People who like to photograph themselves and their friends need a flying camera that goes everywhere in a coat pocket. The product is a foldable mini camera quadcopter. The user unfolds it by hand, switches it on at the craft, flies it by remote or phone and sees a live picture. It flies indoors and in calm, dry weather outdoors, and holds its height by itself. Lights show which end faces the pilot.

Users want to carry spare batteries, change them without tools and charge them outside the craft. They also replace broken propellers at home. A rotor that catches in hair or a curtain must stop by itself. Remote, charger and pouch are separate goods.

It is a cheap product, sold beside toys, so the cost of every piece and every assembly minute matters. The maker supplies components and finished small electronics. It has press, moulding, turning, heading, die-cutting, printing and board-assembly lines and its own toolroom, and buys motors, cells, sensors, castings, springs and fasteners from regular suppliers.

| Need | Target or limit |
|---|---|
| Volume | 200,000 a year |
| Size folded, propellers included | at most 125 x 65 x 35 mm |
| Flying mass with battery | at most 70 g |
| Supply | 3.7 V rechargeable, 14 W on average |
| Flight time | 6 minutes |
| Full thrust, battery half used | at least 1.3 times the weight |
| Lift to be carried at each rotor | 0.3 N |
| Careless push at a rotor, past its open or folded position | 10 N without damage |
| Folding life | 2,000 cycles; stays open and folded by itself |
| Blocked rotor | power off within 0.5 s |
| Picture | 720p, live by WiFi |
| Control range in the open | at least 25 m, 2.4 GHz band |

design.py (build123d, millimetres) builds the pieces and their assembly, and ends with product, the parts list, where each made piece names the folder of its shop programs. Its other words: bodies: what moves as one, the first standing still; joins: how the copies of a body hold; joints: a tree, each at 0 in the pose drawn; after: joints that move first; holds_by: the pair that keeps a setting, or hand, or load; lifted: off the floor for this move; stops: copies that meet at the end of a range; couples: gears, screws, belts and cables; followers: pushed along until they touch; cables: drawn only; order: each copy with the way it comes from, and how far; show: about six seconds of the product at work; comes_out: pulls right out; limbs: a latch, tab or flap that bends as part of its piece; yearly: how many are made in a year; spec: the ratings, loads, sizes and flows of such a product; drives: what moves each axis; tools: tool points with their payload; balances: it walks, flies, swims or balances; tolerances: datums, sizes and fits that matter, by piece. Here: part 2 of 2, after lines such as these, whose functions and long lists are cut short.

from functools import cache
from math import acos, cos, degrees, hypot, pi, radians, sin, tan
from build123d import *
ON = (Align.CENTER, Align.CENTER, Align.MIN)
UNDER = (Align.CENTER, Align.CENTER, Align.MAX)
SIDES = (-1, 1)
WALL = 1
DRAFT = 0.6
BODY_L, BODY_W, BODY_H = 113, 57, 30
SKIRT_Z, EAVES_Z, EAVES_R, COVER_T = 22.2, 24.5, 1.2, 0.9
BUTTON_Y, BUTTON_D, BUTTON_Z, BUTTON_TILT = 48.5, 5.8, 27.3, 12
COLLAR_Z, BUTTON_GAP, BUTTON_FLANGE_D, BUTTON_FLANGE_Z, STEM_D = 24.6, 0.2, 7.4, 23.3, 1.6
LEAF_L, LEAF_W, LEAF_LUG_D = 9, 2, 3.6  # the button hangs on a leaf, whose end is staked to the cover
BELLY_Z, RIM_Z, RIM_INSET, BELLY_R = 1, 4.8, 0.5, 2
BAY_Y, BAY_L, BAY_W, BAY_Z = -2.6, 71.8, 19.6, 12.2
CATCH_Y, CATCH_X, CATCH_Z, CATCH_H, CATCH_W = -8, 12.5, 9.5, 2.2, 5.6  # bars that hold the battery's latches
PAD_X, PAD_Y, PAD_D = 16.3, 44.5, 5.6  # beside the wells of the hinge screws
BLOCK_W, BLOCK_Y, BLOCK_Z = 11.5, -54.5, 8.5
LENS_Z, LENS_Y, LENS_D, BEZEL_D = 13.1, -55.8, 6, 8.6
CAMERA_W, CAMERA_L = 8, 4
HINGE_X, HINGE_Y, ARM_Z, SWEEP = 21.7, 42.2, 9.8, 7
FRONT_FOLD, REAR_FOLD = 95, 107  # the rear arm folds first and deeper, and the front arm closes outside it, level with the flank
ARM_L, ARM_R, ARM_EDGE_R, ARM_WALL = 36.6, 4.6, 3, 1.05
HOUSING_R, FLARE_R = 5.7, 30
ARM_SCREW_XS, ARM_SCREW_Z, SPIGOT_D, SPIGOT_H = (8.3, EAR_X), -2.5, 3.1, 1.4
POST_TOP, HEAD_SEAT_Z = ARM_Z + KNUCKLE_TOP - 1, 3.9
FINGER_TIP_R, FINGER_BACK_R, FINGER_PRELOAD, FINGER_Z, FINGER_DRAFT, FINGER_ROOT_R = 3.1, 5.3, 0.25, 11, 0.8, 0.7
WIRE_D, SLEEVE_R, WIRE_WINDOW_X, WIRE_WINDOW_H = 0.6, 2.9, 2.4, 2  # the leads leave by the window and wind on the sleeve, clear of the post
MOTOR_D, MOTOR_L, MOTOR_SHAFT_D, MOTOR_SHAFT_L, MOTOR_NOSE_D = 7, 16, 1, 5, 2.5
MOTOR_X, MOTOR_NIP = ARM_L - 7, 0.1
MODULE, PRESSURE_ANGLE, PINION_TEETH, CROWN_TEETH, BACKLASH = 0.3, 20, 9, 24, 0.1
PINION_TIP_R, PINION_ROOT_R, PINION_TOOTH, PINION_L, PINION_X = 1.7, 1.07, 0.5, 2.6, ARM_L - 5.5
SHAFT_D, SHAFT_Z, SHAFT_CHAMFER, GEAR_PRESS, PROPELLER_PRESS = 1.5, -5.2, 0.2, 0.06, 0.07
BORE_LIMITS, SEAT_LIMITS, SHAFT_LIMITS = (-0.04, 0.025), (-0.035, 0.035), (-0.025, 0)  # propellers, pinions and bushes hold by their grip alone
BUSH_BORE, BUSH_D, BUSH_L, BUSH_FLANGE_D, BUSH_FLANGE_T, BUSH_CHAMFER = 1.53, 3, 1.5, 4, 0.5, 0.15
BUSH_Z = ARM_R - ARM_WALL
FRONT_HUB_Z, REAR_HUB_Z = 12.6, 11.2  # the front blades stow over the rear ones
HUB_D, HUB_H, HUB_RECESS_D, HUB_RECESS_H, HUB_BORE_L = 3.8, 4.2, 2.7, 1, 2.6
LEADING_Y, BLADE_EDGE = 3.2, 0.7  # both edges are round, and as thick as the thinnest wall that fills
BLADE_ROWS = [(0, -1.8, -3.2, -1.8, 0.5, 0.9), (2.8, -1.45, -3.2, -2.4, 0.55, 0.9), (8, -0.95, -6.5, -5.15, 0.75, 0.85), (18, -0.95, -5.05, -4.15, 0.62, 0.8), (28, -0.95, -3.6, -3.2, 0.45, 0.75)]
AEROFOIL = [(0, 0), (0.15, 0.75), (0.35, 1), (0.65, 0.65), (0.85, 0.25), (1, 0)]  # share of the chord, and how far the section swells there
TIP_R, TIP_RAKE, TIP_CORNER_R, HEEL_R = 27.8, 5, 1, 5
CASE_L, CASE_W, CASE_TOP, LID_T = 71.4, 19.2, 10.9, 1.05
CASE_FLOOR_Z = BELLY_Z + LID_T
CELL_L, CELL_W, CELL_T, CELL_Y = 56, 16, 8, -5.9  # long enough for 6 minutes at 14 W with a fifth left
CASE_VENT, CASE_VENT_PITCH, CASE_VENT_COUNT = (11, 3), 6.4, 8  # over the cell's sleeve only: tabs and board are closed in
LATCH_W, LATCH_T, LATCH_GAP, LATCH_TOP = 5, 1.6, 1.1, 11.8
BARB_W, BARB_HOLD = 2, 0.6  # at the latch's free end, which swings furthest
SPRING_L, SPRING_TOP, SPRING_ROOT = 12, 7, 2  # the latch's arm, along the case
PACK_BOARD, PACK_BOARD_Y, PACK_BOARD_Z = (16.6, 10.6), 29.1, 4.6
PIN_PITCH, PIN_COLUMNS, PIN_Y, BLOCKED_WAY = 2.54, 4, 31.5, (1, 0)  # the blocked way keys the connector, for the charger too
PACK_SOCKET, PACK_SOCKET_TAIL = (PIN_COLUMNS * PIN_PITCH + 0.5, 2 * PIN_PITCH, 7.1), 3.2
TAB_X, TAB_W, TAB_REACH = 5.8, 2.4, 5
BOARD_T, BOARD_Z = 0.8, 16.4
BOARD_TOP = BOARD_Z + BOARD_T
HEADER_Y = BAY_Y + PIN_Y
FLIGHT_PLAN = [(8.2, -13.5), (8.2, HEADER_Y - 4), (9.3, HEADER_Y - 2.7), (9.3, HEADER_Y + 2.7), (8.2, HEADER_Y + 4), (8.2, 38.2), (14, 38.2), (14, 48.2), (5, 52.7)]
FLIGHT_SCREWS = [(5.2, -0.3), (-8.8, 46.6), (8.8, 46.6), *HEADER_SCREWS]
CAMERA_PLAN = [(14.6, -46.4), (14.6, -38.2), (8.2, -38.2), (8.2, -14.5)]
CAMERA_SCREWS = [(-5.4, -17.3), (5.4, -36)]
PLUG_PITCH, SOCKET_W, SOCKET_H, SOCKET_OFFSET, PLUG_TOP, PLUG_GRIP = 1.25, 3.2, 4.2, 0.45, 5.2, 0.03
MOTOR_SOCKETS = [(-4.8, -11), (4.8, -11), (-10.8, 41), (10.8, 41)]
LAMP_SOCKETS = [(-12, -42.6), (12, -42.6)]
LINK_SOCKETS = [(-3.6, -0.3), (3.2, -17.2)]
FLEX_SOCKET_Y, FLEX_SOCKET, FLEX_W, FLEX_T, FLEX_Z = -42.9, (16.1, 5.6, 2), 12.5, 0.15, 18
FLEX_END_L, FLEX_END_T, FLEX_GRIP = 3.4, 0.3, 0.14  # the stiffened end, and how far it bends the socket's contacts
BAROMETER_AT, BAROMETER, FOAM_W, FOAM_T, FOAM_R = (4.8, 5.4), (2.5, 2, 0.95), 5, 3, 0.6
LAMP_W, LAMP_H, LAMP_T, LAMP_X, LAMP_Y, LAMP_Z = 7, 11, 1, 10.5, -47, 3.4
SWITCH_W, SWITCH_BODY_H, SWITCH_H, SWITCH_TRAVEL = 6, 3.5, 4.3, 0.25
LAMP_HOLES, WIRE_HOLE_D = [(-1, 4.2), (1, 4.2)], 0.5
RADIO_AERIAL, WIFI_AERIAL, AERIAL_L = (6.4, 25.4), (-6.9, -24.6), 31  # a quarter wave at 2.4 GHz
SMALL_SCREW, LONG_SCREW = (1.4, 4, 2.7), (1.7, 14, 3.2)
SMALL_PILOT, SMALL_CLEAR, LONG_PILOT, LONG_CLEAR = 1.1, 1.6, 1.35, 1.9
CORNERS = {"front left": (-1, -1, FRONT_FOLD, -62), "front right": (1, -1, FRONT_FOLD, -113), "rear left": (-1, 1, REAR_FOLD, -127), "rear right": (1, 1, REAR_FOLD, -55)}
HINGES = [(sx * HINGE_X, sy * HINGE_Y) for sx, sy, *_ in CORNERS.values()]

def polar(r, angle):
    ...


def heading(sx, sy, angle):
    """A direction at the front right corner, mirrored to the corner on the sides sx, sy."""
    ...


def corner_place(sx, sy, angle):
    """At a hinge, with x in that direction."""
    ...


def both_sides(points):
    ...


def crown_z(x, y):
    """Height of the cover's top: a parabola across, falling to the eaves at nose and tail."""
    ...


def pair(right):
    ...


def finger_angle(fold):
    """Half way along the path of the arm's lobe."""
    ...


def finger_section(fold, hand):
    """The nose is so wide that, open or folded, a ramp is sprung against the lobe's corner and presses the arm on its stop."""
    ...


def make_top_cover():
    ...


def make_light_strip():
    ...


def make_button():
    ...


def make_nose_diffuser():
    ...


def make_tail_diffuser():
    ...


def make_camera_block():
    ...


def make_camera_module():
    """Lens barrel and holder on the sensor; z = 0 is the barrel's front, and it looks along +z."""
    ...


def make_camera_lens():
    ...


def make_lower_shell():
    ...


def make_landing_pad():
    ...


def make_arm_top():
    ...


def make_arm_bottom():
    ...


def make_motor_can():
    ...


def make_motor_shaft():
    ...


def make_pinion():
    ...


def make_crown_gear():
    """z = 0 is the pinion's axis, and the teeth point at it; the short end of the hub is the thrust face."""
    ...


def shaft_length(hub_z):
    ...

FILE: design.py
def rotor_shaft(hub_z):
    with BuildPart() as shaft:
        Cylinder(SHAFT_D / 2, shaft_length(hub_z), align=ON)
        chamfer(shaft.edges().filter_by(GeomType.CIRCLE), SHAFT_CHAMFER)
    return shaft.part


def make_rotor_shaft():
    return rotor_shaft(REAR_HUB_Z)


def make_long_rotor_shaft():
    return rotor_shaft(FRONT_HUB_Z)


def make_bush():
    """The flange lies under z = 0."""
    with BuildPart() as bush:
        Cylinder(BUSH_D / 2, BUSH_L, align=ON)
        chamfer(bush.edges().sort_by(Axis.Z)[-1], BUSH_CHAMFER)
        Cylinder(BUSH_FLANGE_D / 2, BUSH_FLANGE_T, align=UNDER)
        Hole(BUSH_BORE / 2)
    return bush.part


def blade_line(row, side):
    """Between the centres of its round edges: a section's upper side (1), camber line (0) or lower side (-1). At the axis both edges lead."""
    radius, lead_z, trail_y, trail_z, camber, thick = row
    start, chord = Vector(LEADING_Y - BLADE_EDGE / 2, lead_z), Vector(trail_y - LEADING_Y + BLADE_EDGE, trail_z - lead_z)
    points = []
    for (u, swell), (_, mirrored) in zip(AEROFOIL, AEROFOIL[::-1]):
        half = (BLADE_EDGE + (thick - BLADE_EDGE) * (swell if radius else (swell + mirrored) / 2)) / 2
        normal = Vector(chord.Y + 4 * camber * (1 - 2 * u), -chord.X).normalized()
        points.append(start + chord * u + Vector(0, 4 * camber * u * (1 - u)) + normal * side * half)
    return points


def blade():
    shares, reach = [u for u, _ in AEROFOIL], Vector(BLADE_EDGE / 2, 0)
    (neck_x, _, neck_y, *_), (heel_x, _, heel_y, *_), _, (_, _, end_y, *_) = BLADE_ROWS[1:]
    with BuildPart() as wing:
        for rows in (BLADE_ROWS[:2], BLADE_ROWS[1:3], BLADE_ROWS[2:]):
            for row in rows:
                upper, camber, lower = (blade_line(row, side) for side in (1, 0, -1))
                with BuildSketch(Plane.YZ.offset(row[0])):
                    with BuildLine():
                        add([Edge.make_spline(side, parameters=shares) for side in (upper, lower)])
                        ThreePointArc(upper[0], camber[0] + reach, lower[0])
                        ThreePointArc(upper[-1], camber[-1] - reach, lower[-1])
                    make_face()
            loft()
        with BuildSketch() as outline:  # the tip is raked back toward the leading edge, and the corners are rounded
            lead = LEADING_Y + 0.03
            Polygon((-1, lead), (-1, neck_y - 0.05), (neck_x, neck_y - 0.05), (heel_x, heel_y - 0.05), (TIP_R, end_y - 0.08), (TIP_R - (lead - end_y) * tan(radians(TIP_RAKE)), lead), align=None)
            fillet(outline.vertices().sort_by(Axis.X)[-2:], TIP_CORNER_R)
            fillet(outline.vertices().sort_by(Axis.Y)[0], HEEL_R)
        extrude(amount=-2 * HUB_H, mode=Mode.INTERSECT)
    return wing.part


@cache
def make_propeller_b():
    """Turns anticlockwise, seen from above."""
    with BuildPart() as propeller:
        with BuildSketch(Plane.XZ):
            Polygon((0, -HUB_H), (HUB_D / 2 - 0.06, -HUB_H), (HUB_D / 2, -1.4), (HUB_D / 2 - 0.03, 0), (0, 0), align=None)
        revolve(axis=Axis.Z)
        fillet(propeller.edges().sort_by(Axis.Z)[-1], 0.3)
        with PolarLocations(0, 2):
            add(blade())
        Hole(HUB_RECESS_D / 2, HUB_RECESS_H)
        with Locations(Plane.XY.offset(-HUB_H).rotated((180, 0, 0))):
            CounterSinkHole((SHAFT_D - PROPELLER_PRESS) / 2, SHAFT_D / 2 + 0.2, HUB_BORE_L, 90)  # a push fit, which is levered off
        Hole(0.5)
    return propeller.part


def make_propeller_a():
    """Turns clockwise."""
    with BuildPart() as propeller:
        add(make_propeller_b())
        mirror(about=Plane.XZ, mode=Mode.REPLACE)
    return propeller.part


# ---------------------------------------------------------------- battery module

CASE_LEAN = (CASE_TOP - BELLY_Z) * tan(radians(DRAFT))
LATCH_X, LATCH_Y, BARB_X = CASE_W / 2 + LATCH_GAP, CATCH_Y - BAY_Y, CATCH_X + BARB_HOLD
BAY_PLAY = BAY_Z - CASE_TOP - LID_T  # it goes in this much further than the barbs need
LEDGE_X, LEDGE_Y, LEDGE_T = 7, PIN_Y, 1.1
WAYS = {(column, row): ((column - (PIN_COLUMNS - 1) / 2) * PIN_PITCH, (row - 0.5) * PIN_PITCH) for column in range(PIN_COLUMNS) for row in (0, 1)}
PINS = [place for way, place in WAYS.items() if way != BLOCKED_WAY]
VENT_YS = [CELL_Y + (k - (CASE_VENT_COUNT - 1) / 2) * CASE_VENT_PITCH for k in range(CASE_VENT_COUNT)]


def make_battery_case():
    lean = lambda z: (z - BELLY_Z) * tan(radians(DRAFT))
    inner, outer = lambda z: (LATCH_X + lean(z), z), lambda z: (LATCH_X + LATCH_T + lean(z), z)
    tip = (LATCH_X + LATCH_T - 0.1, LATCH_TOP)
    with BuildPart() as latch:  # springs out over the shell's catch bar; pinched in from the arm's pocket until it meets the case
        with BuildSketch(Plane.XZ):
            Polygon(inner(BELLY_Z), outer(BELLY_Z), outer(CATCH_Z), tip, inner(LATCH_TOP), align=None)
        extrude(amount=LATCH_W / 2, both=True)
        with BuildSketch(Plane.XZ.offset(-LATCH_W / 2)):
            Polygon(outer(CATCH_Z), (BARB_X, CATCH_Z), (BARB_X, CATCH_Z + 0.45), tip, align=None)
        extrude(amount=BARB_W)
        with BuildSketch(Plane.XZ):
            Polygon(inner(BELLY_Z), outer(BELLY_Z), outer(SPRING_TOP), inner(SPRING_TOP), align=None)
        extrude(amount=SPRING_L + SPRING_ROOT)
        with BuildSketch(Plane.XY.offset(BELLY_Z)):
            with Locations((CASE_W / 2 - 0.5, -SPRING_L)):
                Rectangle(LATCH_GAP + 1, SPRING_ROOT, align=(Align.MIN, Align.MAX))
        extrude(amount=SPRING_TOP - BELLY_Z, taper=DRAFT)
    with BuildPart() as case:
        with BuildSketch(Plane.XY.offset(BELLY_Z)):
            RectangleRounded(CASE_W, CASE_L, 1.6)
        extrude(amount=CASE_TOP - BELLY_Z, taper=DRAFT)
        with BuildSketch(Plane.XY.offset(CASE_FLOOR_Z)):
            RectangleRounded(CASE_W - 2 * WALL - 4 * CASE_LEAN, CASE_L - 2 * WALL - 4 * CASE_LEAN, 0.5)
        extrude(amount=CASE_TOP - BELLY_Z, taper=-DRAFT, mode=Mode.SUBTRACT)
        with BuildSketch(Plane.XY.offset(BELLY_Z)):
            with Locations(*[(0, y) for y in VENT_YS]):
                SlotOverall(*CASE_VENT)
        extrude(amount=CASE_FLOOR_Z - BELLY_Z, mode=Mode.SUBTRACT)
        with Locations(*[(side * (LEDGE_X + 0.7), LEDGE_Y, CASE_FLOOR_Z) for side in SIDES]):  # ledges under the board, at the socket's ends
            Box(2.4, LEDGE_T, PACK_BOARD_Z - CASE_FLOOR_Z, align=ON)
        with Locations(*[(side * (LEDGE_X + 0.7), PACK_BOARD_Y - PACK_BOARD[1] / 2 - 0.1 - LEDGE_T / 2, CASE_FLOOR_Z) for side in SIDES]):  # stops between cell and board
            Box(2.4, LEDGE_T, PACK_BOARD_Z + 0.7 - CASE_FLOOR_Z, align=ON)
        with Locations((0, LATCH_Y)):
            add(pair(latch.part))
    return case.part


def make_battery_lid():
    w, l = CASE_W - 2 * CASE_LEAN, CASE_L - 2 * CASE_LEAN
    with BuildPart() as lid:
        with BuildSketch(Plane.XY.offset(CASE_TOP)):
            RectangleRounded(w, l, 1.5)
        extrude(amount=LID_T, taper=DRAFT)
        chamfer(lid.edges().group_by(Axis.Z)[-1], 0.3)
        with Locations(*[(sx * (w / 2 - 1.5 * WALL - 0.08), y, CASE_TOP) for sx in SIDES for y in (-29, -2, 24)]):  # lips that locate it
            Box(WALL, 5, 0.7, align=UNDER)
        with Locations((0, 1.5 * WALL + 0.08 - l / 2, CASE_TOP)):
            Box(8, WALL, 0.7, align=UNDER)
        with Locations(*[(side * LEDGE_X, l / 2 - 1.5 * WALL - 0.08, CASE_TOP) for side in SIDES]):
            Box(2, WALL, 0.7, align=UNDER)
        with Locations(*[(side * LEDGE_X, LEDGE_Y, CASE_TOP) for side in SIDES]):  # pins that hold the board down
            Cone(0.7, 0.8, CASE_TOP - PACK_BOARD_Z - BOARD_T, align=UNDER)
        with BuildSketch(Plane.XY.offset(CASE_TOP)):
            with Locations(*[(0, y) for y in VENT_YS]):
                SlotOverall(*CASE_VENT)
            with Locations((0, PIN_Y)):
                Rectangle(PACK_SOCKET[0] + 0.5, PACK_SOCKET[1] + 0.4)
        extrude(amount=LID_T, mode=Mode.SUBTRACT)
    return lid.part


def make_cell():
    with BuildPart() as cell:
        Box(CELL_W, CELL_L, CELL_T, align=ON)
        fillet(cell.edges().filter_by(Axis.Y), 2)
        fillet(cell.faces().filter_by(Plane.XZ).edges(), 0.8)
        with Locations(*[(side * TAB_X, CELL_L / 2 - 1, PACK_BOARD_Z + BOARD_T - CASE_FLOOR_Z) for side in SIDES]):  # nickel tabs
            Box(TAB_W, TAB_REACH + 1, 0.15, align=(Align.CENTER, Align.MIN, Align.MIN))
    return cell.part


def make_battery_board():
    with BuildPart() as board:
        with BuildSketch():
            RectangleRounded(*PACK_BOARD, 0.6)
            with Locations(*[(x, y + PIN_Y - PACK_BOARD_Y) for x, y in PINS]):
                Circle(0.5, mode=Mode.SUBTRACT)
        extrude(amount=BOARD_T)
    return board.part


def make_battery_socket():
    """2 x 4 ways at 2.54 mm pitch, for square pins of 0.64; one way is blocked."""
    with BuildPart() as socket:
        Box(*PACK_SOCKET, align=ON)
        with Locations(*PINS):
            Box(0.6, 0.25, PACK_SOCKET_TAIL, align=UNDER)
            with Locations((0, 0, PACK_SOCKET[2])):
                Box(0.9, 0.9, 5.6, align=UNDER, mode=Mode.SUBTRACT)
                Cone(0.5, 0.85, 0.3, align=UNDER, mode=Mode.SUBTRACT)
    return socket.part


def make_battery_header():
    with BuildPart() as header:
        Box(PIN_COLUMNS * PIN_PITCH, 2 * PIN_PITCH, PIN_PITCH, align=UNDER)
        with Locations(*[(x, y, 3) for x, y in PINS]):
            Box(0.64, 0.64, 3 + PIN_PITCH + 6, align=UNDER)
    return header.part


# ---------------------------------------------------------------- boards and their fittings


def way_xs(ways):
    return [(k - (ways - 1) / 2) * PLUG_PITCH for k in range(ways)]


def socket_pins(places, ways):
    return [(x + dx, y - SOCKET_OFFSET) for x, y in places for dx in way_xs(ways)]


def bare_board(outline, screws, pins, header=()):
    with BuildPart() as board:
        with BuildSketch() as face:
            Polygon(*both_sides(outline), align=None)
            fillet(face.vertices(), 1)
            for places, d in ((screws, SMALL_CLEAR), (pins, WIRE_HOLE_D), (header, 1)):
                if places:
                    with Locations(*places):
                        Circle(d / 2, mode=Mode.SUBTRACT)
        extrude(amount=BOARD_T)
    return board.part


def make_flight_board():
    return bare_board(FLIGHT_PLAN, FLIGHT_SCREWS, socket_pins(MOTOR_SOCKETS, 2) + socket_pins(LINK_SOCKETS[:1], 4) + [RADIO_AERIAL], [(x, HEADER_Y + y) for x, y in PINS])


def make_camera_board():
    return bare_board(CAMERA_PLAN, CAMERA_SCREWS, socket_pins(LAMP_SOCKETS, 2) + socket_pins(LINK_SOCKETS[1:], 4) + [WIFI_AERIAL])


def make_lamp_board():
    with BuildPart() as board:
        with BuildSketch():
            RectangleRounded(LAMP_W, LAMP_H, 0.5)
            with Locations(*LAMP_HOLES):
                Circle(WIRE_HOLE_D / 2, mode=Mode.SUBTRACT)
        extrude(amount=LAMP_T)
    return board.part


def plug_outline(ways, tight=0):
    """1.25 mm pitch; the two ribs key it."""
    with BuildSketch() as outline:
        Rectangle(ways * PLUG_PITCH + 0.7 - tight, SOCKET_W - 1 - tight)
        with Locations(*[(side * ways * PLUG_PITCH / 2, SOCKET_W / 2 - 0.5) for side in SIDES]):
            Rectangle(0.4, 0.5)
    return outline.sketch


def socket(ways):
    with BuildPart() as shroud:
        Box(ways * PLUG_PITCH + 1.75, SOCKET_W, SOCKET_H, align=ON)
        extrude(Pos(Z=1) * plug_outline(ways, PLUG_GRIP), SOCKET_H, mode=Mode.SUBTRACT)
        with Locations(*[(x, -SOCKET_OFFSET) for x in way_xs(ways)]):
            Cylinder(0.2, 2.3, align=UNDER)
    return shroud.part


def plug(ways):
    with BuildPart() as housing:
        extrude(Pos(Z=1) * plug_outline(ways), PLUG_TOP - 1)
        with Locations((0, 0, PLUG_TOP)):
            Box(ways * PLUG_PITCH + 1.75, SOCKET_W - 1, 0.7, align=UNDER)
            with Locations(*[(x, 0) for x in way_xs(ways)]):
                Hole(WIRE_D / 2 + 0.05, 0.5)
    return housing.part


def make_two_way_socket():
    return socket(2)


def make_two_way_plug():
    return plug(2)


def make_four_way_socket():
    return socket(4)


def make_four_way_plug():
    return plug(4)


def make_flex_socket():
    """24 ways at 0.5 mm pitch, for a flex of 0.3, which goes in from -y."""
    with BuildPart() as socket:
        Box(*FLEX_SOCKET, align=ON)
        with Locations((0, -FLEX_SOCKET[1] / 2, FLEX_Z + FLEX_END_T / 2 - BOARD_TOP)):
            Box(FLEX_W, FLEX_END_L, FLEX_END_T - FLEX_GRIP, align=(Align.CENTER, Align.MIN, Align.CENTER), mode=Mode.SUBTRACT)
    return socket.part


def make_camera_flex():
    back, end = BLOCK_Y + WALL + CAMERA_L, FLEX_SOCKET_Y - FLEX_SOCKET[1] / 2 + FLEX_END_L
    with BuildPart() as flex:
        with BuildSketch(Plane.YZ) as side:
            Polygon((back, LENS_Z - CAMERA_W / 2), (back + FLEX_T, LENS_Z - CAMERA_W / 2), (back + FLEX_T, FLEX_Z), (end, FLEX_Z), (end, FLEX_Z + FLEX_T), (back, FLEX_Z + FLEX_T), align=None)
            fillet(side.vertices().sort_by_distance((back + FLEX_T, FLEX_Z))[0], 0.8)
            fillet(side.vertices().sort_by_distance((back, FLEX_Z + FLEX_T))[0], 0.8 + FLEX_T)
        extrude(amount=FLEX_W / 2, both=True)
        with Locations((0, end, FLEX_Z)):
            Box(FLEX_W, FLEX_END_L + 0.5, FLEX_END_T, align=(Align.CENTER, Align.MAX, Align.MIN))
        with BuildSketch():
            Polygon(*both_sides([(CAMERA_W / 2, back - 1), (CAMERA_W / 2, back + 1.2), (FLEX_W / 2 + 0.5, back + 3), (FLEX_W / 2 + 0.5, end + 1)]), align=None)
        extrude(amount=BODY_H, mode=Mode.INTERSECT)
    return flex.part


def make_switch_body():
    half = SWITCH_W / 2
    with BuildPart() as body:
        Box(SWITCH_W, SWITCH_W, SWITCH_BODY_H, align=ON)
        with Locations((0, 0, SWITCH_BODY_H)):
            Hole(1.8, 0.8 + SWITCH_TRAVEL)
        for y in (-2.25, 2.25):
            with BuildSketch(Plane.XZ.offset(y)):
                Polygon((half - 0.3, 1), (half + 0.4, 1), (half + 0.4, 0), (half + 1.5, 0), (half + 1.5, 0.3), (half + 0.7, 0.3), (half + 0.7, 1.3), (half - 0.3, 1.3), align=None)
                mirror(about=Plane.YZ)
            extrude(amount=0.35, both=True)
    return body.part


def make_switch_plunger():
    with BuildPart() as plunger:
        with Locations((0, 0, SWITCH_H)):
            Cylinder(1.75, SWITCH_H - SWITCH_BODY_H + 0.8, align=UNDER)
        chamfer(plunger.edges().sort_by(Axis.Z)[-1], 0.15)
    return plunger.part


def make_barometer():
    with BuildPart() as sensor:
        Box(*BAROMETER, align=ON)
        with Locations((-0.7, 0.4, BAROMETER[2])):
            Hole(0.15, 0.3)
    return sensor.part


def make_barometer_foam():
    with BuildPart() as foam:
        with BuildSketch():
            RectangleRounded(FOAM_W, FOAM_W, FOAM_R)
        extrude(amount=FOAM_T)
    return foam.part


def tapping_screw(d, length, head):
    """Pan head with a cross recess; the head bears on z = 0."""
    with BuildPart() as screw:
        with BuildSketch(Plane.XZ):
            Polygon((0, -length), (0.1 * d, -length), (d / 2, 0.8 * d - length), (d / 2, 0), (head / 2, 0), (head / 2, 0.48 * d), (0.35 * head, 0.83 * d), (0, 0.83 * d), align=None)
        revolve(axis=Axis.Z)
        with PolarLocations(0, 2, 0, 180):
            with Locations((0, 0, 0.83 * d)):
                Box(0.55 * head, 0.22 * d, 0.5 * d, align=UNDER, mode=Mode.SUBTRACT)
    return screw.part


def make_small_screw():
    return tapping_screw(*SMALL_SCREW)


def make_long_screw():
    return tapping_screw(*LONG_SCREW)


# ---------------------------------------------------------------- where the copies stand

ARMS = [Location((sx * HINGE_X, sy * HINGE_Y, ARM_Z), heading(sx, sy, -SWEEP)) for sx, sy, *_ in CORNERS.values()]
HUBS = [Location((arm * Pos(ARM_L, 0, FRONT_HUB_Z if sy < 0 else REAR_HUB_Z)).position, blade_angle) for arm, (_, sy, _, blade_angle) in zip(ARMS, CORNERS.values())]
ALONG_ARM, UPSIDE_DOWN = Rot(0, 90, 0), Rot(180, 0, 0)
CAMERA_PLACE = Location((0, LENS_Y, LENS_Z), (90, 0, 0))
LAMPS = [Location((side * LAMP_X, LAMP_Y, LAMP_Z + LAMP_H / 2), (90, 0, 0)) for side in SIDES]
PACK = Pos(0, BAY_Y)


def on_board(places):
    return [Pos(x, y, BOARD_TOP) for x, y in places]


if __name__ == "__main__":
    arm_top, arm_bottom, bush, pinion, crown_gear = make_arm_top(), make_arm_bottom(), make_bush(), make_pinion(), make_crown_gear()
    short_shaft, long_shaft = make_rotor_shaft(), make_long_rotor_shaft()
    motor_can, motor_shaft, propeller_a, propeller_b = make_motor_can(), make_motor_shaft(), make_propeller_a(), make_propeller_b()
    small_screw, long_screw, landing_pad, lamp_board = make_small_screw(), make_long_screw(), make_landing_pad(), make_lamp_board()
    two_way_socket, two_way_plug, four_way_socket, four_way_plug = make_two_way_socket(), make_two_way_plug(), make_four_way_socket(), make_four_way_plug()
    assembly = Compound(children=[
        Location() * make_lower_shell(),  # Lower shell-1
        Location() * make_top_cover(),  # Top cover-1
        Location() * make_light_strip(),  # Light strip-1
        Pos(0, BUTTON_Y) * make_button(),  # Button-1
        Location() * make_nose_diffuser(),  # Nose diffuser-1
        Rot(0, 0, 180) * make_tail_diffuser(),  # Tail diffuser-1
        Location() * make_camera_block(),  # Camera block-1
        CAMERA_PLACE * make_camera_module(),  # Camera module-1
        CAMERA_PLACE * make_camera_lens(),  # Camera lens-1
        Location() * make_camera_flex(),  # Camera flex-1
        *[Pos(sx * PAD_X, sy * PAD_Y) * landing_pad for sx, sy, *_ in CORNERS.values()],  # Landing pad
        *[Pos(x, y, HEAD_SEAT_Z) * UPSIDE_DOWN * long_screw for x, y in HINGES],  # Hinge screw
        *[arm * arm_top for arm in ARMS],  # Arm top
        *[arm * arm_bottom for arm in ARMS],  # Arm bottom
        *[arm * Pos(x, 0, ARM_SCREW_Z) * UPSIDE_DOWN * small_screw for arm in ARMS for x in ARM_SCREW_XS],  # Arm screw
        *[arm * Pos(ARM_L, 0, z) * way * bush for arm in ARMS for z, way in ((BUSH_Z, Rot()), (-BUSH_Z, UPSIDE_DOWN))],  # Bush
        *[arm * Pos(MOTOR_X) * ALONG_ARM * motor_can for arm in ARMS],  # Motor
        *[arm * Pos(MOTOR_X) * ALONG_ARM * motor_shaft for arm in ARMS],  # Motor shaft
        *[arm * Pos(PINION_X) * ALONG_ARM * Rot(Z=180) * pinion for arm in ARMS],  # Pinion
        *[arm * Pos(ARM_L) * UPSIDE_DOWN * crown_gear for arm in ARMS],  # Crown gear
        *[arm * Pos(ARM_L, 0, SHAFT_Z) * long_shaft for arm in ARMS[:2]],  # Long rotor shaft
        *[arm * Pos(ARM_L, 0, SHAFT_Z) * short_shaft for arm in ARMS[2:]],  # Rotor shaft
        *[hub * propeller_a for hub in HUBS[1:3]],  # Propeller A
        *[hub * propeller_b for hub in HUBS[::3]],  # Propeller B
        Pos(Z=BOARD_Z) * make_flight_board(),  # Flight board-1
        Pos(Z=BOARD_Z) * make_camera_board(),  # Camera board-1
        *[place * lamp_board for place in LAMPS],  # Lamp board
        *[place * small_screw for place in on_board(FLIGHT_SCREWS + CAMERA_SCREWS)],  # Board screw
        *[place * two_way_socket for place in on_board(MOTOR_SOCKETS + LAMP_SOCKETS)],  # Two-way socket
        *[place * two_way_plug for place in on_board(MOTOR_SOCKETS + LAMP_SOCKETS)],  # Two-way plug
        *[place * four_way_socket for place in on_board(LINK_SOCKETS)],  # Four-way socket
        *[place * four_way_plug for place in on_board(LINK_SOCKETS)],  # Four-way plug
        Pos(0, FLEX_SOCKET_Y, BOARD_TOP) * make_flex_socket(),  # Flex socket-1
        Pos(0, BUTTON_Y, BOARD_TOP) * make_switch_body(),  # Power switch-1
        Pos(0, BUTTON_Y, BOARD_TOP) * make_switch_plunger(),  # Switch plunger-1
        Pos(*BAROMETER_AT, BOARD_TOP) * make_barometer(),  # Barometer-1
        Pos(*BAROMETER_AT, BOARD_TOP) * make_barometer_foam(),  # Barometer foam-1
        PACK * Pos(0, PIN_Y, BOARD_Z) * make_battery_header(),  # Battery header-1
        PACK * make_battery_case(),  # Battery case-1
        PACK * make_battery_lid(),  # Battery lid-1
        PACK * Pos(0, CELL_Y, CASE_FLOOR_Z) * make_cell(),  # Cell-1
        PACK * Pos(0, PACK_BOARD_Y, PACK_BOARD_Z) * make_battery_board(),  # Battery board-1
        PACK * Pos(0, PIN_Y, PACK_BOARD_Z + BOARD_T) * make_battery_socket(),  # Battery socket-1
    ])


# ---------------------------------------------------------------- the product

UP, DOWN = [0, 0, 1], [0, 0, -1]
GEAR_RATIO = CROWN_TEETH / PINION_TEETH
LATCH_SWING = degrees(LATCH_GAP / (SPRING_L + LATCH_W / 2))
LEAF_ROOT = LEAF_L - LEAF_LUG_D / 2
BUTTON_SWING = degrees(SWITCH_TRAVEL / (LEAF_ROOT + STEM_D / 2))
PROPELLERS = ["Propeller B-1", "Propeller A-1", "Propeller A-2", "Propeller B-2"]
SHAFTS = ["Long rotor shaft-1", "Long rotor shaft-2", "Rotor shaft-1", "Rotor shaft-2"]
STOW_FRONT, STOW_REAR = -4, -15  # how far the blades lie off the arm's line when they are stowed
MOTOR = "coreless motor 7 x 16, shaft 1, 3.7 V, 19000 rpm/V, 0.47 ohm, 2 A, leads 0.6; seen on the shaft's end, two clockwise (red plus, blue) and two anticlockwise (white plus, black)"
CAMERA = "camera module OV2640, 720p JPEG from its own encoder, 8 x 8, fixed focus, 24-way flex, 2.8 V 0.1 W"
SWITCH = "tactile switch 6 x 6 x 4.3, surface mount, 1.6 N"


def made(name, material, finish, **more):
    return {name: {"folder": name.lower().replace(" ", "_"), "material": material, "finish": finish, **more}}


def bought(name, sold_as, material, finish, grams, **more):
    return {name: {"bought": sold_as, "material": material, "finish": finish, "grams": grams, **more}}


def copies(name, *numbers):
    return [f"{name}-{n}" for n in numbers]


def held_to(limits, at):
    """The tolerance of a piece's round face, given by a point on it or on its axis."""
    return {"features": [{"at": [round(v, 2) for v in at], "size": list(limits)}]}


def put(names, way=UP, travel=30):
    return {"put": [names] if isinstance(names, str) else names, "from": list(way), "travel": travel}


def lead(colour, corners):
    """A wire from corner to corner, each (body, point), and bent round them."""
    points = [Vector(point) for _, point in corners]
    ways = [(b - a).normalized() for a, b in zip(points, points[1:])]
    stations = [(corners[0][0], points[0], ways[0])]
    for (body, _), point, into, out in zip(corners[1:], points[1:], ways, ways[1:]):
        back = WIRE_BEND_R * tan(radians(into.get_angle(out)) / 2)
        stations += [(body, point - into * back, into), (body, point + out * back, out)] if back > 0.3 else [(body, point, (into + out).normalized())]
    stations.append((corners[-1][0], points[-1], ways[-1]))
    return {"d": WIRE_D, "finish": f"{colour} pvc", "through": [[body, list(point), list(way)] for body, point, way in stations]}


def arms(end, angle):
    return {f"{end} {side} arm": angle for side in ("left", "right")}


def fixed(*points):
    return [("frame", point) for point in points]


PLUG_Z = BOARD_TOP + PLUG_TOP
WIRE_Z, WIRE_BEND_R, OVER_Z = -1, 2, PLUG_Z + 2.1
bodies, joints, stops, couples, limbs, followers, drives, joins, cables, arm_steps = {"frame": []}, [], [], [], [], [], [], [], [], []
stowed, spin = {}, {}

for k, (corner, (sx, sy, fold, blade_angle)) in enumerate(CORNERS.items()):
    n, place = k + 1, ARMS[k]
    arm, rotor, motor, detent = (f"{corner} {word}" for word in ("arm", "rotor", "motor", "detent"))
    top, bottom, can, gear = (f"{name}-{n}" for name in ("Arm top", "Arm bottom", "Motor", "Crown gear"))
    shaft, bushes, screws = SHAFTS[k], copies("Bush", 2 * n - 1, 2 * n), copies("Arm screw", 2 * n - 1, 2 * n)
    at = lambda *point: list((place * Pos(*point)).position)
    along = [*polar(1, heading(sx, sy, -SWEEP)), 0]
    spin[rotor] = sx * sy
    stowed[rotor] = (heading(sx, sy, (STOW_FRONT if sy < 0 else STOW_REAR) - SWEEP) - blade_angle + 90) % 180 - 90

    bodies |= {arm: [top, bottom, can, *bushes, *screws], rotor: [shaft, gear, PROPELLERS[k]], motor: [f"Motor shaft-{n}", f"Pinion-{n}"]}
    joints += [
        {"name": arm, "type": "hinge", "on": "frame", "moves": arm, "at": at(0, 0, 0), "axis": [0, 0, -sx * sy], "range": [0, fold], "after": {rotor: stowed[rotor]}, "holds_by": [detent, top]},
        {"name": rotor, "type": "hinge", "on": arm, "moves": rotor, "at": at(ARM_L, 0, 0), "axis": UP},
        {"name": motor, "type": "hinge", "on": arm, "moves": motor, "at": at(MOTOR_X, 0, 0), "axis": along},
    ]
    stops += [{"joint": arm, "at": end, "between": [bottom, "Lower shell-1"]} for end in (0, fold)]
    couples.append({"follows": motor, "drive": rotor, "ratio": GEAR_RATIO, "between": [f"Pinion-{n}", gear]})
    # Hover: 17 g a rotor at 14,000 rpm, 1.2 mN m, 1.1 A and 2.5 V. Flat out, with 0.09 ohm in cell and pack: 24 g at 16,800 rpm, 1.6 mN m and 1.5 A
    # on a half-used cell (3.7 V at rest), 1.4 times the weight; 28 g and 1.75 A on a fresh one. The peak is the torque at the drivers' limit of 2 A
    drives.append({"joint": rotor, "by": [can, f"Motor shaft-{n}"], "rated": 0.0016, "peak": 0.0022, "speed": 16800 * 6})
    # The rotor shaft is knurled under the gear only, between its bushes. The teeth are greased. The arm's screws draw its cradle ribs shut on the motor
    joins += [[bushes[0], top, "press"], [bushes[1], bottom, "press"],
              [gear, shaft, "press"], [PROPELLERS[k], shaft, "press"], [f"Pinion-{n}", f"Motor shaft-{n}", "press"]]

    # The detent holds each arm against its stop, open and folded
    outward, root, outline = heading(sx, sy, finger_angle(fold)), corner_place(sx, sy, finger_angle(fold)), finger_section(fold, -sx * sy)
    xs, ys, _ = zip(*[(root * Pos(*point)).position for point in outline])
    middle = (root * Pos((FINGER_TIP_R + FINGER_BACK_R) / 2)).position
    root_z = crown_z(middle.X, middle.Y) - COVER_T - 1
    limbs.append({"name": detent, "of": "Top cover-1", "box": [[min(xs) - 0.2, min(ys) - 0.2, FINGER_Z - 0.2], [max(xs) + 0.2, max(ys) + 0.2, root_z]],
                  "at": [middle.X, middle.Y, root_z], "axis": [*polar(1, outward - 90), 0], "range": [0, 3]})
    followers.append({"joint": detent, "between": [detent, top], "toward": -1})

    arm_steps += [
        {"group": f"{corner} lid", "steps": [{"put": [top]}, put(bushes[0], DOWN, 10)]},
        {"group": rotor, "steps": [{"put": [shaft]}, put(gear, UP, 16)]},
        {"group": motor, "steps": [{"put": [can, f"Motor shaft-{n}"]}, put(f"Pinion-{n}", along, 8)]},
        {"group": arm, "steps": [{"put": [bottom]}, put(bushes[1], UP, 10), put(f"@{motor}", UP, 12), put(f"@{rotor}", UP, 12), put(f"@{corner} lid", UP, 16), put(screws, DOWN, 10)]},
        put(f"@{arm}"),
    ]

    # Both leads pass the grip on the arm's outer side, wind on the sleeve, and rise to the board in a slack S, which gives the 6 mm that folding takes.
    # Plus, red or white, is pin 1 of every plug. Seen on its shaft's end, a motor turns as its rotor does from above: white and black go with B, red and blue with A
    socket_x, socket_y = MOTOR_SOCKETS[k]
    for dx, colour in zip(way_xs(2), ("white", "black") if spin[rotor] > 0 else ("red", "blue")):
        side, plug_x = (1 if sx * sy * dx > 0 else -1), abs(socket_x + dx)
        shift, stacked, z = 0.35 * side, WIRE_D * (side / 2 - 1), WIRE_Z + 0.35 * side
        inside = [(MOTOR_X - MOTOR_L + 0.4, 1.7 + shift, -WIRE_D / 2), (12.3, 1.7 + shift, -WIRE_D / 2), (9.8, 3.1, stacked), (6.8, 3.1, stacked), (WIRE_WINDOW_X + 0.6, 2.8, z)]
        wound = (corner_place(1, 1, -SWEEP - 95) * Pos(SLEEVE_R + WIRE_D / 2 + 0.1)).position
        route = [(wound.X, wound.Y, ARM_Z + z), (10.2, 41.2 + shift, ARM_Z + z), (10.2, 41.2 + shift, 13.2), (15.8, 39.5 + shift, 13.2)]
        if sy < 0:
            route += [(15.8, 39.5 + shift, 21), (7.1 - shift, 39.5 + shift, 21), (7.1 - shift, 30, OVER_Z), (7.1 - shift, 15.4, OVER_Z)]
        else:
            route += [(15.8, 39.5 + shift, OVER_Z + (0.7 if side < 0 else 0))]
        route += [(plug_x, abs(socket_y), route[-1][2]), (plug_x, abs(socket_y), PLUG_Z)]
        cables.append(lead(colour, [(arm, at(x, sx * sy * y, z)) for x, y, z in inside] + fixed(*[(sx * x, sy * y, z) for x, y, z in route])))

for place, (socket_x, socket_y) in zip(LAMPS, LAMP_SOCKETS):
    for hole, dx, colour in zip(LAMP_HOLES, way_xs(2), ("red", "black")):
        (x, y, z), plug_x = (place * Pos(*hole, LAMP_T)).position, socket_x + dx
        cables.append(lead(colour, fixed((x, y, z), (x, y - 2.1, z), (x, y - 2.1, z + 3.4), (plug_x, socket_y - 4.2, 20.6), (plug_x, socket_y - 4.2, OVER_Z), (plug_x, socket_y, OVER_Z), (plug_x, socket_y, PLUG_Z))))

for dx, colour in zip(way_xs(4), ("red", "yellow", "white", "black")):
    (x0, y0), (x1, y1) = LINK_SOCKETS
    cables.append(lead(colour, fixed((x0 + dx, y0, PLUG_Z), (x0 + dx, y0, OVER_Z + 1), (x1 + dx, y1, OVER_Z + 1), (x1 + dx, y1, PLUG_Z))))

for (x, y), angle in ((RADIO_AERIAL, -90), (WIFI_AERIAL, -73)):
    dx, dy = polar(AERIAL_L - 4, angle)
    cables.append(lead("grey", fixed((x, y, BOARD_TOP), (x, y, BOARD_TOP + 4), (x + dx, y + dy, BOARD_TOP + 4))))

product = {
    "name": "Pocket folding camera quadcopter",
    "yearly": 200000,
    "pieces": {
        **made("Lower shell", "ABS", "#1c1d1e plastic"),
        **made("Top cover", "ABS", "#1c1d1e plastic", set=True),
        **made("Light strip", "PC", "#ccd2dc plastic"),
        **made("Button", "ABS", "#1c1d1e plastic"),
        **made("Nose diffuser", "PC", "#c4c6cc plastic"),
        **made("Tail diffuser", "PC", "#c4c6cc plastic"),
        **made("Camera block", "ABS", "#111112 plastic"),
        **made("Landing pad", "rubber", "black rubber"),
        **made("Arm top", "ABS", "#1c1d1e plastic"),
        **made("Arm bottom", "ABS", "#1c1d1e plastic"),
        **made("Pinion", "PA6", "white plastic"),
        **made("Crown gear", "acetal (POM)", "white plastic"),
        **made("Rotor shaft", "stainless steel 304", "steel"),
        **made("Long rotor shaft", "stainless steel 304", "steel"),
        **made("Propeller A", "PP", "#2a2b2d plastic"),
        **made("Propeller B", "PP", "#2a2b2d plastic"),
        **made("Flight board", "FR4", "green"),
        **made("Camera board", "FR4", "green"),
        **made("Lamp board", "FR4", "white"),
        **made("Battery board", "FR4", "green"),
        **made("Battery case", "ABS", "#1c1d1e plastic"),
        **made("Battery lid", "ABS", "#1c1d1e plastic"),
        **made("Barometer foam", "foam", "black foam"),
        **bought("Bush", "flanged bush, oil-filled sintered bronze, 1.5 x 3 x 2, flange 4 x 0.5", "sintered bronze", "bronze", 0.09),
        **bought("Motor", MOTOR, "steel, nickel plated", "nickel", 2.5),
        **bought("Motor shaft", MOTOR, "stainless steel", "steel", 0.15),
        **bought("Camera module", CAMERA, "plastic", "#101012 plastic", 0.45),
        **bought("Camera lens", CAMERA, "glass", "#3a2450 plastic", 0.02),
        **bought("Camera flex", CAMERA, "polyimide", "#b8651b plastic", 0.04, flexible=True),
        **bought("Cell", "lithium polymer pouch cell 801656, 3.7 V, 530 mAh, 25C, 50C burst, in a white sleeve, tabs taped", "foil pouch, lithium polymer", "white plastic", 13.3),
        **bought("Battery socket", "pin header, female 2x4, 2.54 mm pitch, 7.1 mm high, keyed by a blocked way, 3 A a pin", "pbt, glass-filled", "black plastic", 0.3),
        **bought("Battery header", "pin header 2x4, 2.54 mm pitch, straight, keyed by a missing pin, 3 A a pin", "brass, gold flash", "gold", 0.42),
        **bought("Two-way socket", "wire-to-board socket, 2 ways, 1.25 mm pitch, keyed, 2.5 A", "pa6", "white plastic", 0.04),
        **bought("Two-way plug", "crimp plug, 2 ways, 1.25 mm pitch, keyed, 2.5 A", "pa6", "white plastic", 0.03),
        **bought("Four-way socket", "wire-to-board socket, 4 ways, 1.25 mm pitch, keyed, 2 A", "pa6", "white plastic", 0.07),
        **bought("Four-way plug", "crimp plug, 4 ways, 1.25 mm pitch, keyed, 2 A", "pa6", "white plastic", 0.05),
        **bought("Flex socket", "flex cable connector, 24 ways, 0.5 mm pitch, flip lock", "plastic", "beige plastic", 0.25),
        **bought("Barometer", "pressure sensor BMP280, 2.5 x 2 x 0.95, 1.8 to 3.6 V", "laminate, steel lid", "steel", 0.01),
        **bought("Power switch", SWITCH, "pa6", "black plastic", 0.25),
        **bought("Switch plunger", SWITCH, "pom", "grey plastic", 0.025),
        "Hinge screw": {"bought": "TAPPING 1.7x14", "finish": "blackened steel"},
        "Arm screw": {"bought": "TAPPING 1.4x4", "finish": "blackened steel"},
        "Board screw": {"bought": "TAPPING 1.4x4", "finish": "zinc steel"},
    },
    "tolerances": {
        **{name: held_to(BORE_LIMITS, (0, 0, HUB_BORE_L / 2 - HUB_H)) for name in ("Propeller A", "Propeller B")},
        **{name: held_to(SHAFT_LIMITS, (SHAFT_D / 2, 0, shaft_length(REAR_HUB_Z) - HUB_BORE_L / 2)) for name in ("Rotor shaft", "Long rotor shaft")},
        "Pinion": held_to(BORE_LIMITS, (0, 0, PINION_L / 2)),
        **{name: held_to(SEAT_LIMITS, (ARM_L, 0, side * (BUSH_Z + BUSH_L / 2))) for name, side in zip(("Arm bottom", "Arm top"), SIDES)},
    },
    "bodies": {**bodies, "plunger": ["Switch plunger-1"], "battery": ["Battery case-1", "Battery lid-1", "Cell-1", "Battery board-1", "Battery socket-1"]},
    "joins": [
        *joins,
        ["Light strip-1", "Top cover-1", "stake"],
        ["Button-1", "Top cover-1", "stake"],
        ["Camera module-1", "Camera block-1", "glue"],
        ["Camera block-1", "Lower shell-1", "glue"],  # solvent cement, on the two posts behind its flanges
        ["Camera flex-1", "Flex socket-1", "clamp"],  # by the socket's flip lock
        *[[pad, "Lower shell-1", "glue"] for pad in copies("Landing pad", 1, 2, 3, 4)],  # self-adhesive
        *[[board, "Lower shell-1", "glue"] for board in copies("Lamp board", 1, 2)],
        ["Barometer foam-1", "Flight board-1", "glue"],  # at its rim, so that the sensor's port stays open
        *[[part, "Flight board-1", "solder"] for part in [*copies("Two-way socket", 1, 2, 3, 4), "Four-way socket-1", "Power switch-1", "Battery header-1", "Barometer-1"]],
        *[[part, "Camera board-1", "solder"] for part in [*copies("Two-way socket", 5, 6), "Four-way socket-2", "Flex socket-1"]],
        *[[f"Two-way plug-{n}", f"Two-way socket-{n}", "press"] for n in range(1, 7)],  # plugs hold by contact springs and a friction lock, and pull out
        *[[f"Four-way plug-{n}", f"Four-way socket-{n}", "press"] for n in (1, 2)],
        ["Battery lid-1", "Battery case-1", "weld"],
        ["Cell-1", "Battery case-1", "glue"],  # double-sided tape under one face
        ["Cell-1", "Battery board-1", "solder"],
        ["Battery socket-1", "Battery board-1", "solder"],
    ],
    "joints": [
        *joints,
        {"name": "plunger", "type": "slide", "on": "frame", "moves": "plunger", "at": [0, BUTTON_Y, BOARD_TOP + SWITCH_H], "axis": DOWN, "range": [0, SWITCH_TRAVEL]},
        {"name": "battery", "type": "slide", "on": "frame", "moves": "battery", "at": [0, BAY_Y, BELLY_Z], "axis": DOWN, "range": [-BAY_PLAY, 14], "comes_out": True, "lifted": True,
         "after": {"left latch": LATCH_SWING, "right latch": LATCH_SWING}, "holds_by": ["left latch", "Lower shell-1"]},
    ],
    "stops": [
        *stops,
        {"joint": "plunger", "at": SWITCH_TRAVEL, "between": ["Switch plunger-1", "Power switch-1"]},
        {"joint": "battery", "at": -BAY_PLAY, "between": ["Battery lid-1", "Lower shell-1"]},
    ],
    "couples": couples,
    "limbs": [
        *limbs,
        {"name": "button", "of": "Button-1", "box": [[-BUTTON_FLANGE_D, -LEAF_ROOT, BOARD_TOP], [BUTTON_FLANGE_D, BUTTON_FLANGE_D, BODY_H]],
         "at": [0, BUTTON_Y - LEAF_ROOT, BUTTON_FLANGE_Z + WALL / 2], "axis": [-1, 0, 0], "range": [0, BUTTON_SWING]},
        *[{"name": f"{word} latch", "of": "Battery case-1",
           "box": [[min(side * (LATCH_X - 0.3), side * (BARB_X + 0.3)), LATCH_Y - SPRING_L, BELLY_Z - 0.2], [max(side * (LATCH_X - 0.3), side * (BARB_X + 0.3)), LATCH_Y + LATCH_W / 2 + 0.2, LATCH_TOP + 0.2]],
           "at": [side * (LATCH_X + LATCH_T / 2), CATCH_Y - SPRING_L, (BELLY_Z + SPRING_TOP) / 2], "axis": [0, 0, side], "range": [0, LATCH_SWING]} for word, side in zip(("left", "right"), SIDES)],
    ],
    "followers": [*followers, {"joint": "plunger", "between": ["Switch plunger-1", "button"], "toward": -1}],
    "drives": drives,
    "balances": True,
    "tools": [{"on": "Camera module-1", "at": [0, LENS_Y, LENS_Z], "payload_kg": 0}],  # it carries only its own camera
    # Rails: VBAT, 3.7 V, 3.7 A in hover and 8.6 A at most, from the cell through the battery board and three pins of the header each way (9 A).
    #   That board's cut-off opens at about 14 A within 10 ms, and resets; its 15 A fuse, which needs seconds at twice that, is only the last resort;
    #   2.8 V, 40 mA, from the flight board's regulator, for controller, inertial sensor, barometer and radio (all on that board);
    #   3.75 V from the camera board's boost stage, which works down to 2 V, for the nose lamps and for that board's 3.3 V regulator;
    #   3.3 V, 450 mA, for the WiFi processor; from it 2.8 V 15 mA and 1.2 V 40 mA for the camera.
    # Motors: from VBAT, by the low-side drivers Q1 to Q4 of the flight board; two leads and a two-way plug (2.5 A) each. Each driver has a shunt, which the controller
    #   reads in every pulse: it holds the motor to 2 A, and stops all four if one stays at that limit for 0.2 s (a blocked rotor, 1.9 W in its winding).
    # Camera board: VBAT, enable, serial data and ground by the four-way link. Camera: by its flex. Nose lamps: Q1 of the camera board, two leads each.
    # Button: passes under 1 mA. It starts the regulator, which the controller holds on and drops at a second press; pull-downs then shut all four drivers and the lights.
    # The battery is charged outside the craft, through the same keyed socket and cut-off.
    # The cell's thermistor reaches the controller by the header's seventh pin. Two wire aerials, for the remote and for WiFi. No brakes or encoders.
    "cables": cables,
    "order": [
        {"put": ["Lower shell-1"]},
        *arm_steps,
        put(copies("Lamp board", 1, 2)),
        put(["Nose diffuser-1", "Tail diffuser-1"]),
        {"group": "flight electronics", "steps": [{"put": ["Flight board-1"]}, put([*copies("Two-way socket", 1, 2, 3, 4), "Four-way socket-1", "Barometer-1"], UP, 8), put(["Power switch-1", "Switch plunger-1"], UP, 8), put("Battery header-1", DOWN, 8), put("Barometer foam-1", UP, 8)]},
        put("@flight electronics"),
        {"group": "camera unit", "steps": [{"put": ["Camera board-1"]}, put([*copies("Two-way socket", 5, 6), "Four-way socket-2", "Flex socket-1"], UP, 8), put(["Camera module-1", "Camera lens-1", "Camera flex-1"], [0, -1, 0], 10), put("Camera block-1", [0, -1, 0], 10)]},
        put("@camera unit"),
        put(copies("Board screw", *range(1, 8)), UP, 15),
        put([*copies("Two-way plug", 1, 2, 3, 4, 5, 6), *copies("Four-way plug", 1, 2)], UP, 15),
        {"group": "cover", "steps": [{"put": ["Top cover-1"]}, put(["Light strip-1", "Button-1"], DOWN, 20)]},
        put("@cover"),
        put(copies("Hinge screw", 1, 2, 3, 4), DOWN, 20),
        put(copies("Landing pad", 1, 2, 3, 4), DOWN, 5),
        put(PROPELLERS, UP, 15),
        {"group": "cell and board", "steps": [{"put": ["Battery board-1"]}, put("Battery socket-1", UP, 8), put("Cell-1", UP, 12)]},
        {"group": "battery", "steps": [{"put": ["Battery case-1"]}, put("@cell and board", UP, 15), put("Battery lid-1", UP, 15)]},
        put("@battery", DOWN, 16),
    ],
    "show": [
        {"move": stowed, "seconds": 0.3},
        {"move": arms("rear", REAR_FOLD), "seconds": 0.6},
        {"move": arms("front", FRONT_FOLD), "seconds": 0.6},
        {"move": arms("front", 0), "seconds": 0.5},
        {"move": arms("rear", 0), "seconds": 0.5},
        {"move": {"button": BUTTON_SWING}, "seconds": 0.2},
        {"move": {"button": 0}, "light": True, "seconds": 0.2},
        {"move": {rotor: 2160 * way for rotor, way in spin.items()}, "seconds": 3.2, "steady": True},
    ],
    # Folded, the gear housings lie level with the flanks, and the width over the stowed blades is 58
    "spec": {"size": [None, None, BODY_H], "grams": 61.5, "volts": 3.7, "watts": 14, "run_hours": 0.1,
             "loads": [*[{"on": propeller, "newtons": 0.3, "way": UP} for propeller in PROPELLERS],  # lift, and a finger that forces an arm against its stop
                       {"on": "Arm bottom-2", "newtons": 10, "way": [*polar(1, -90 - SWEEP), 0], "at": list((ARMS[1] * Pos(ARM_L, HOUSING_R)).position)}]},
}
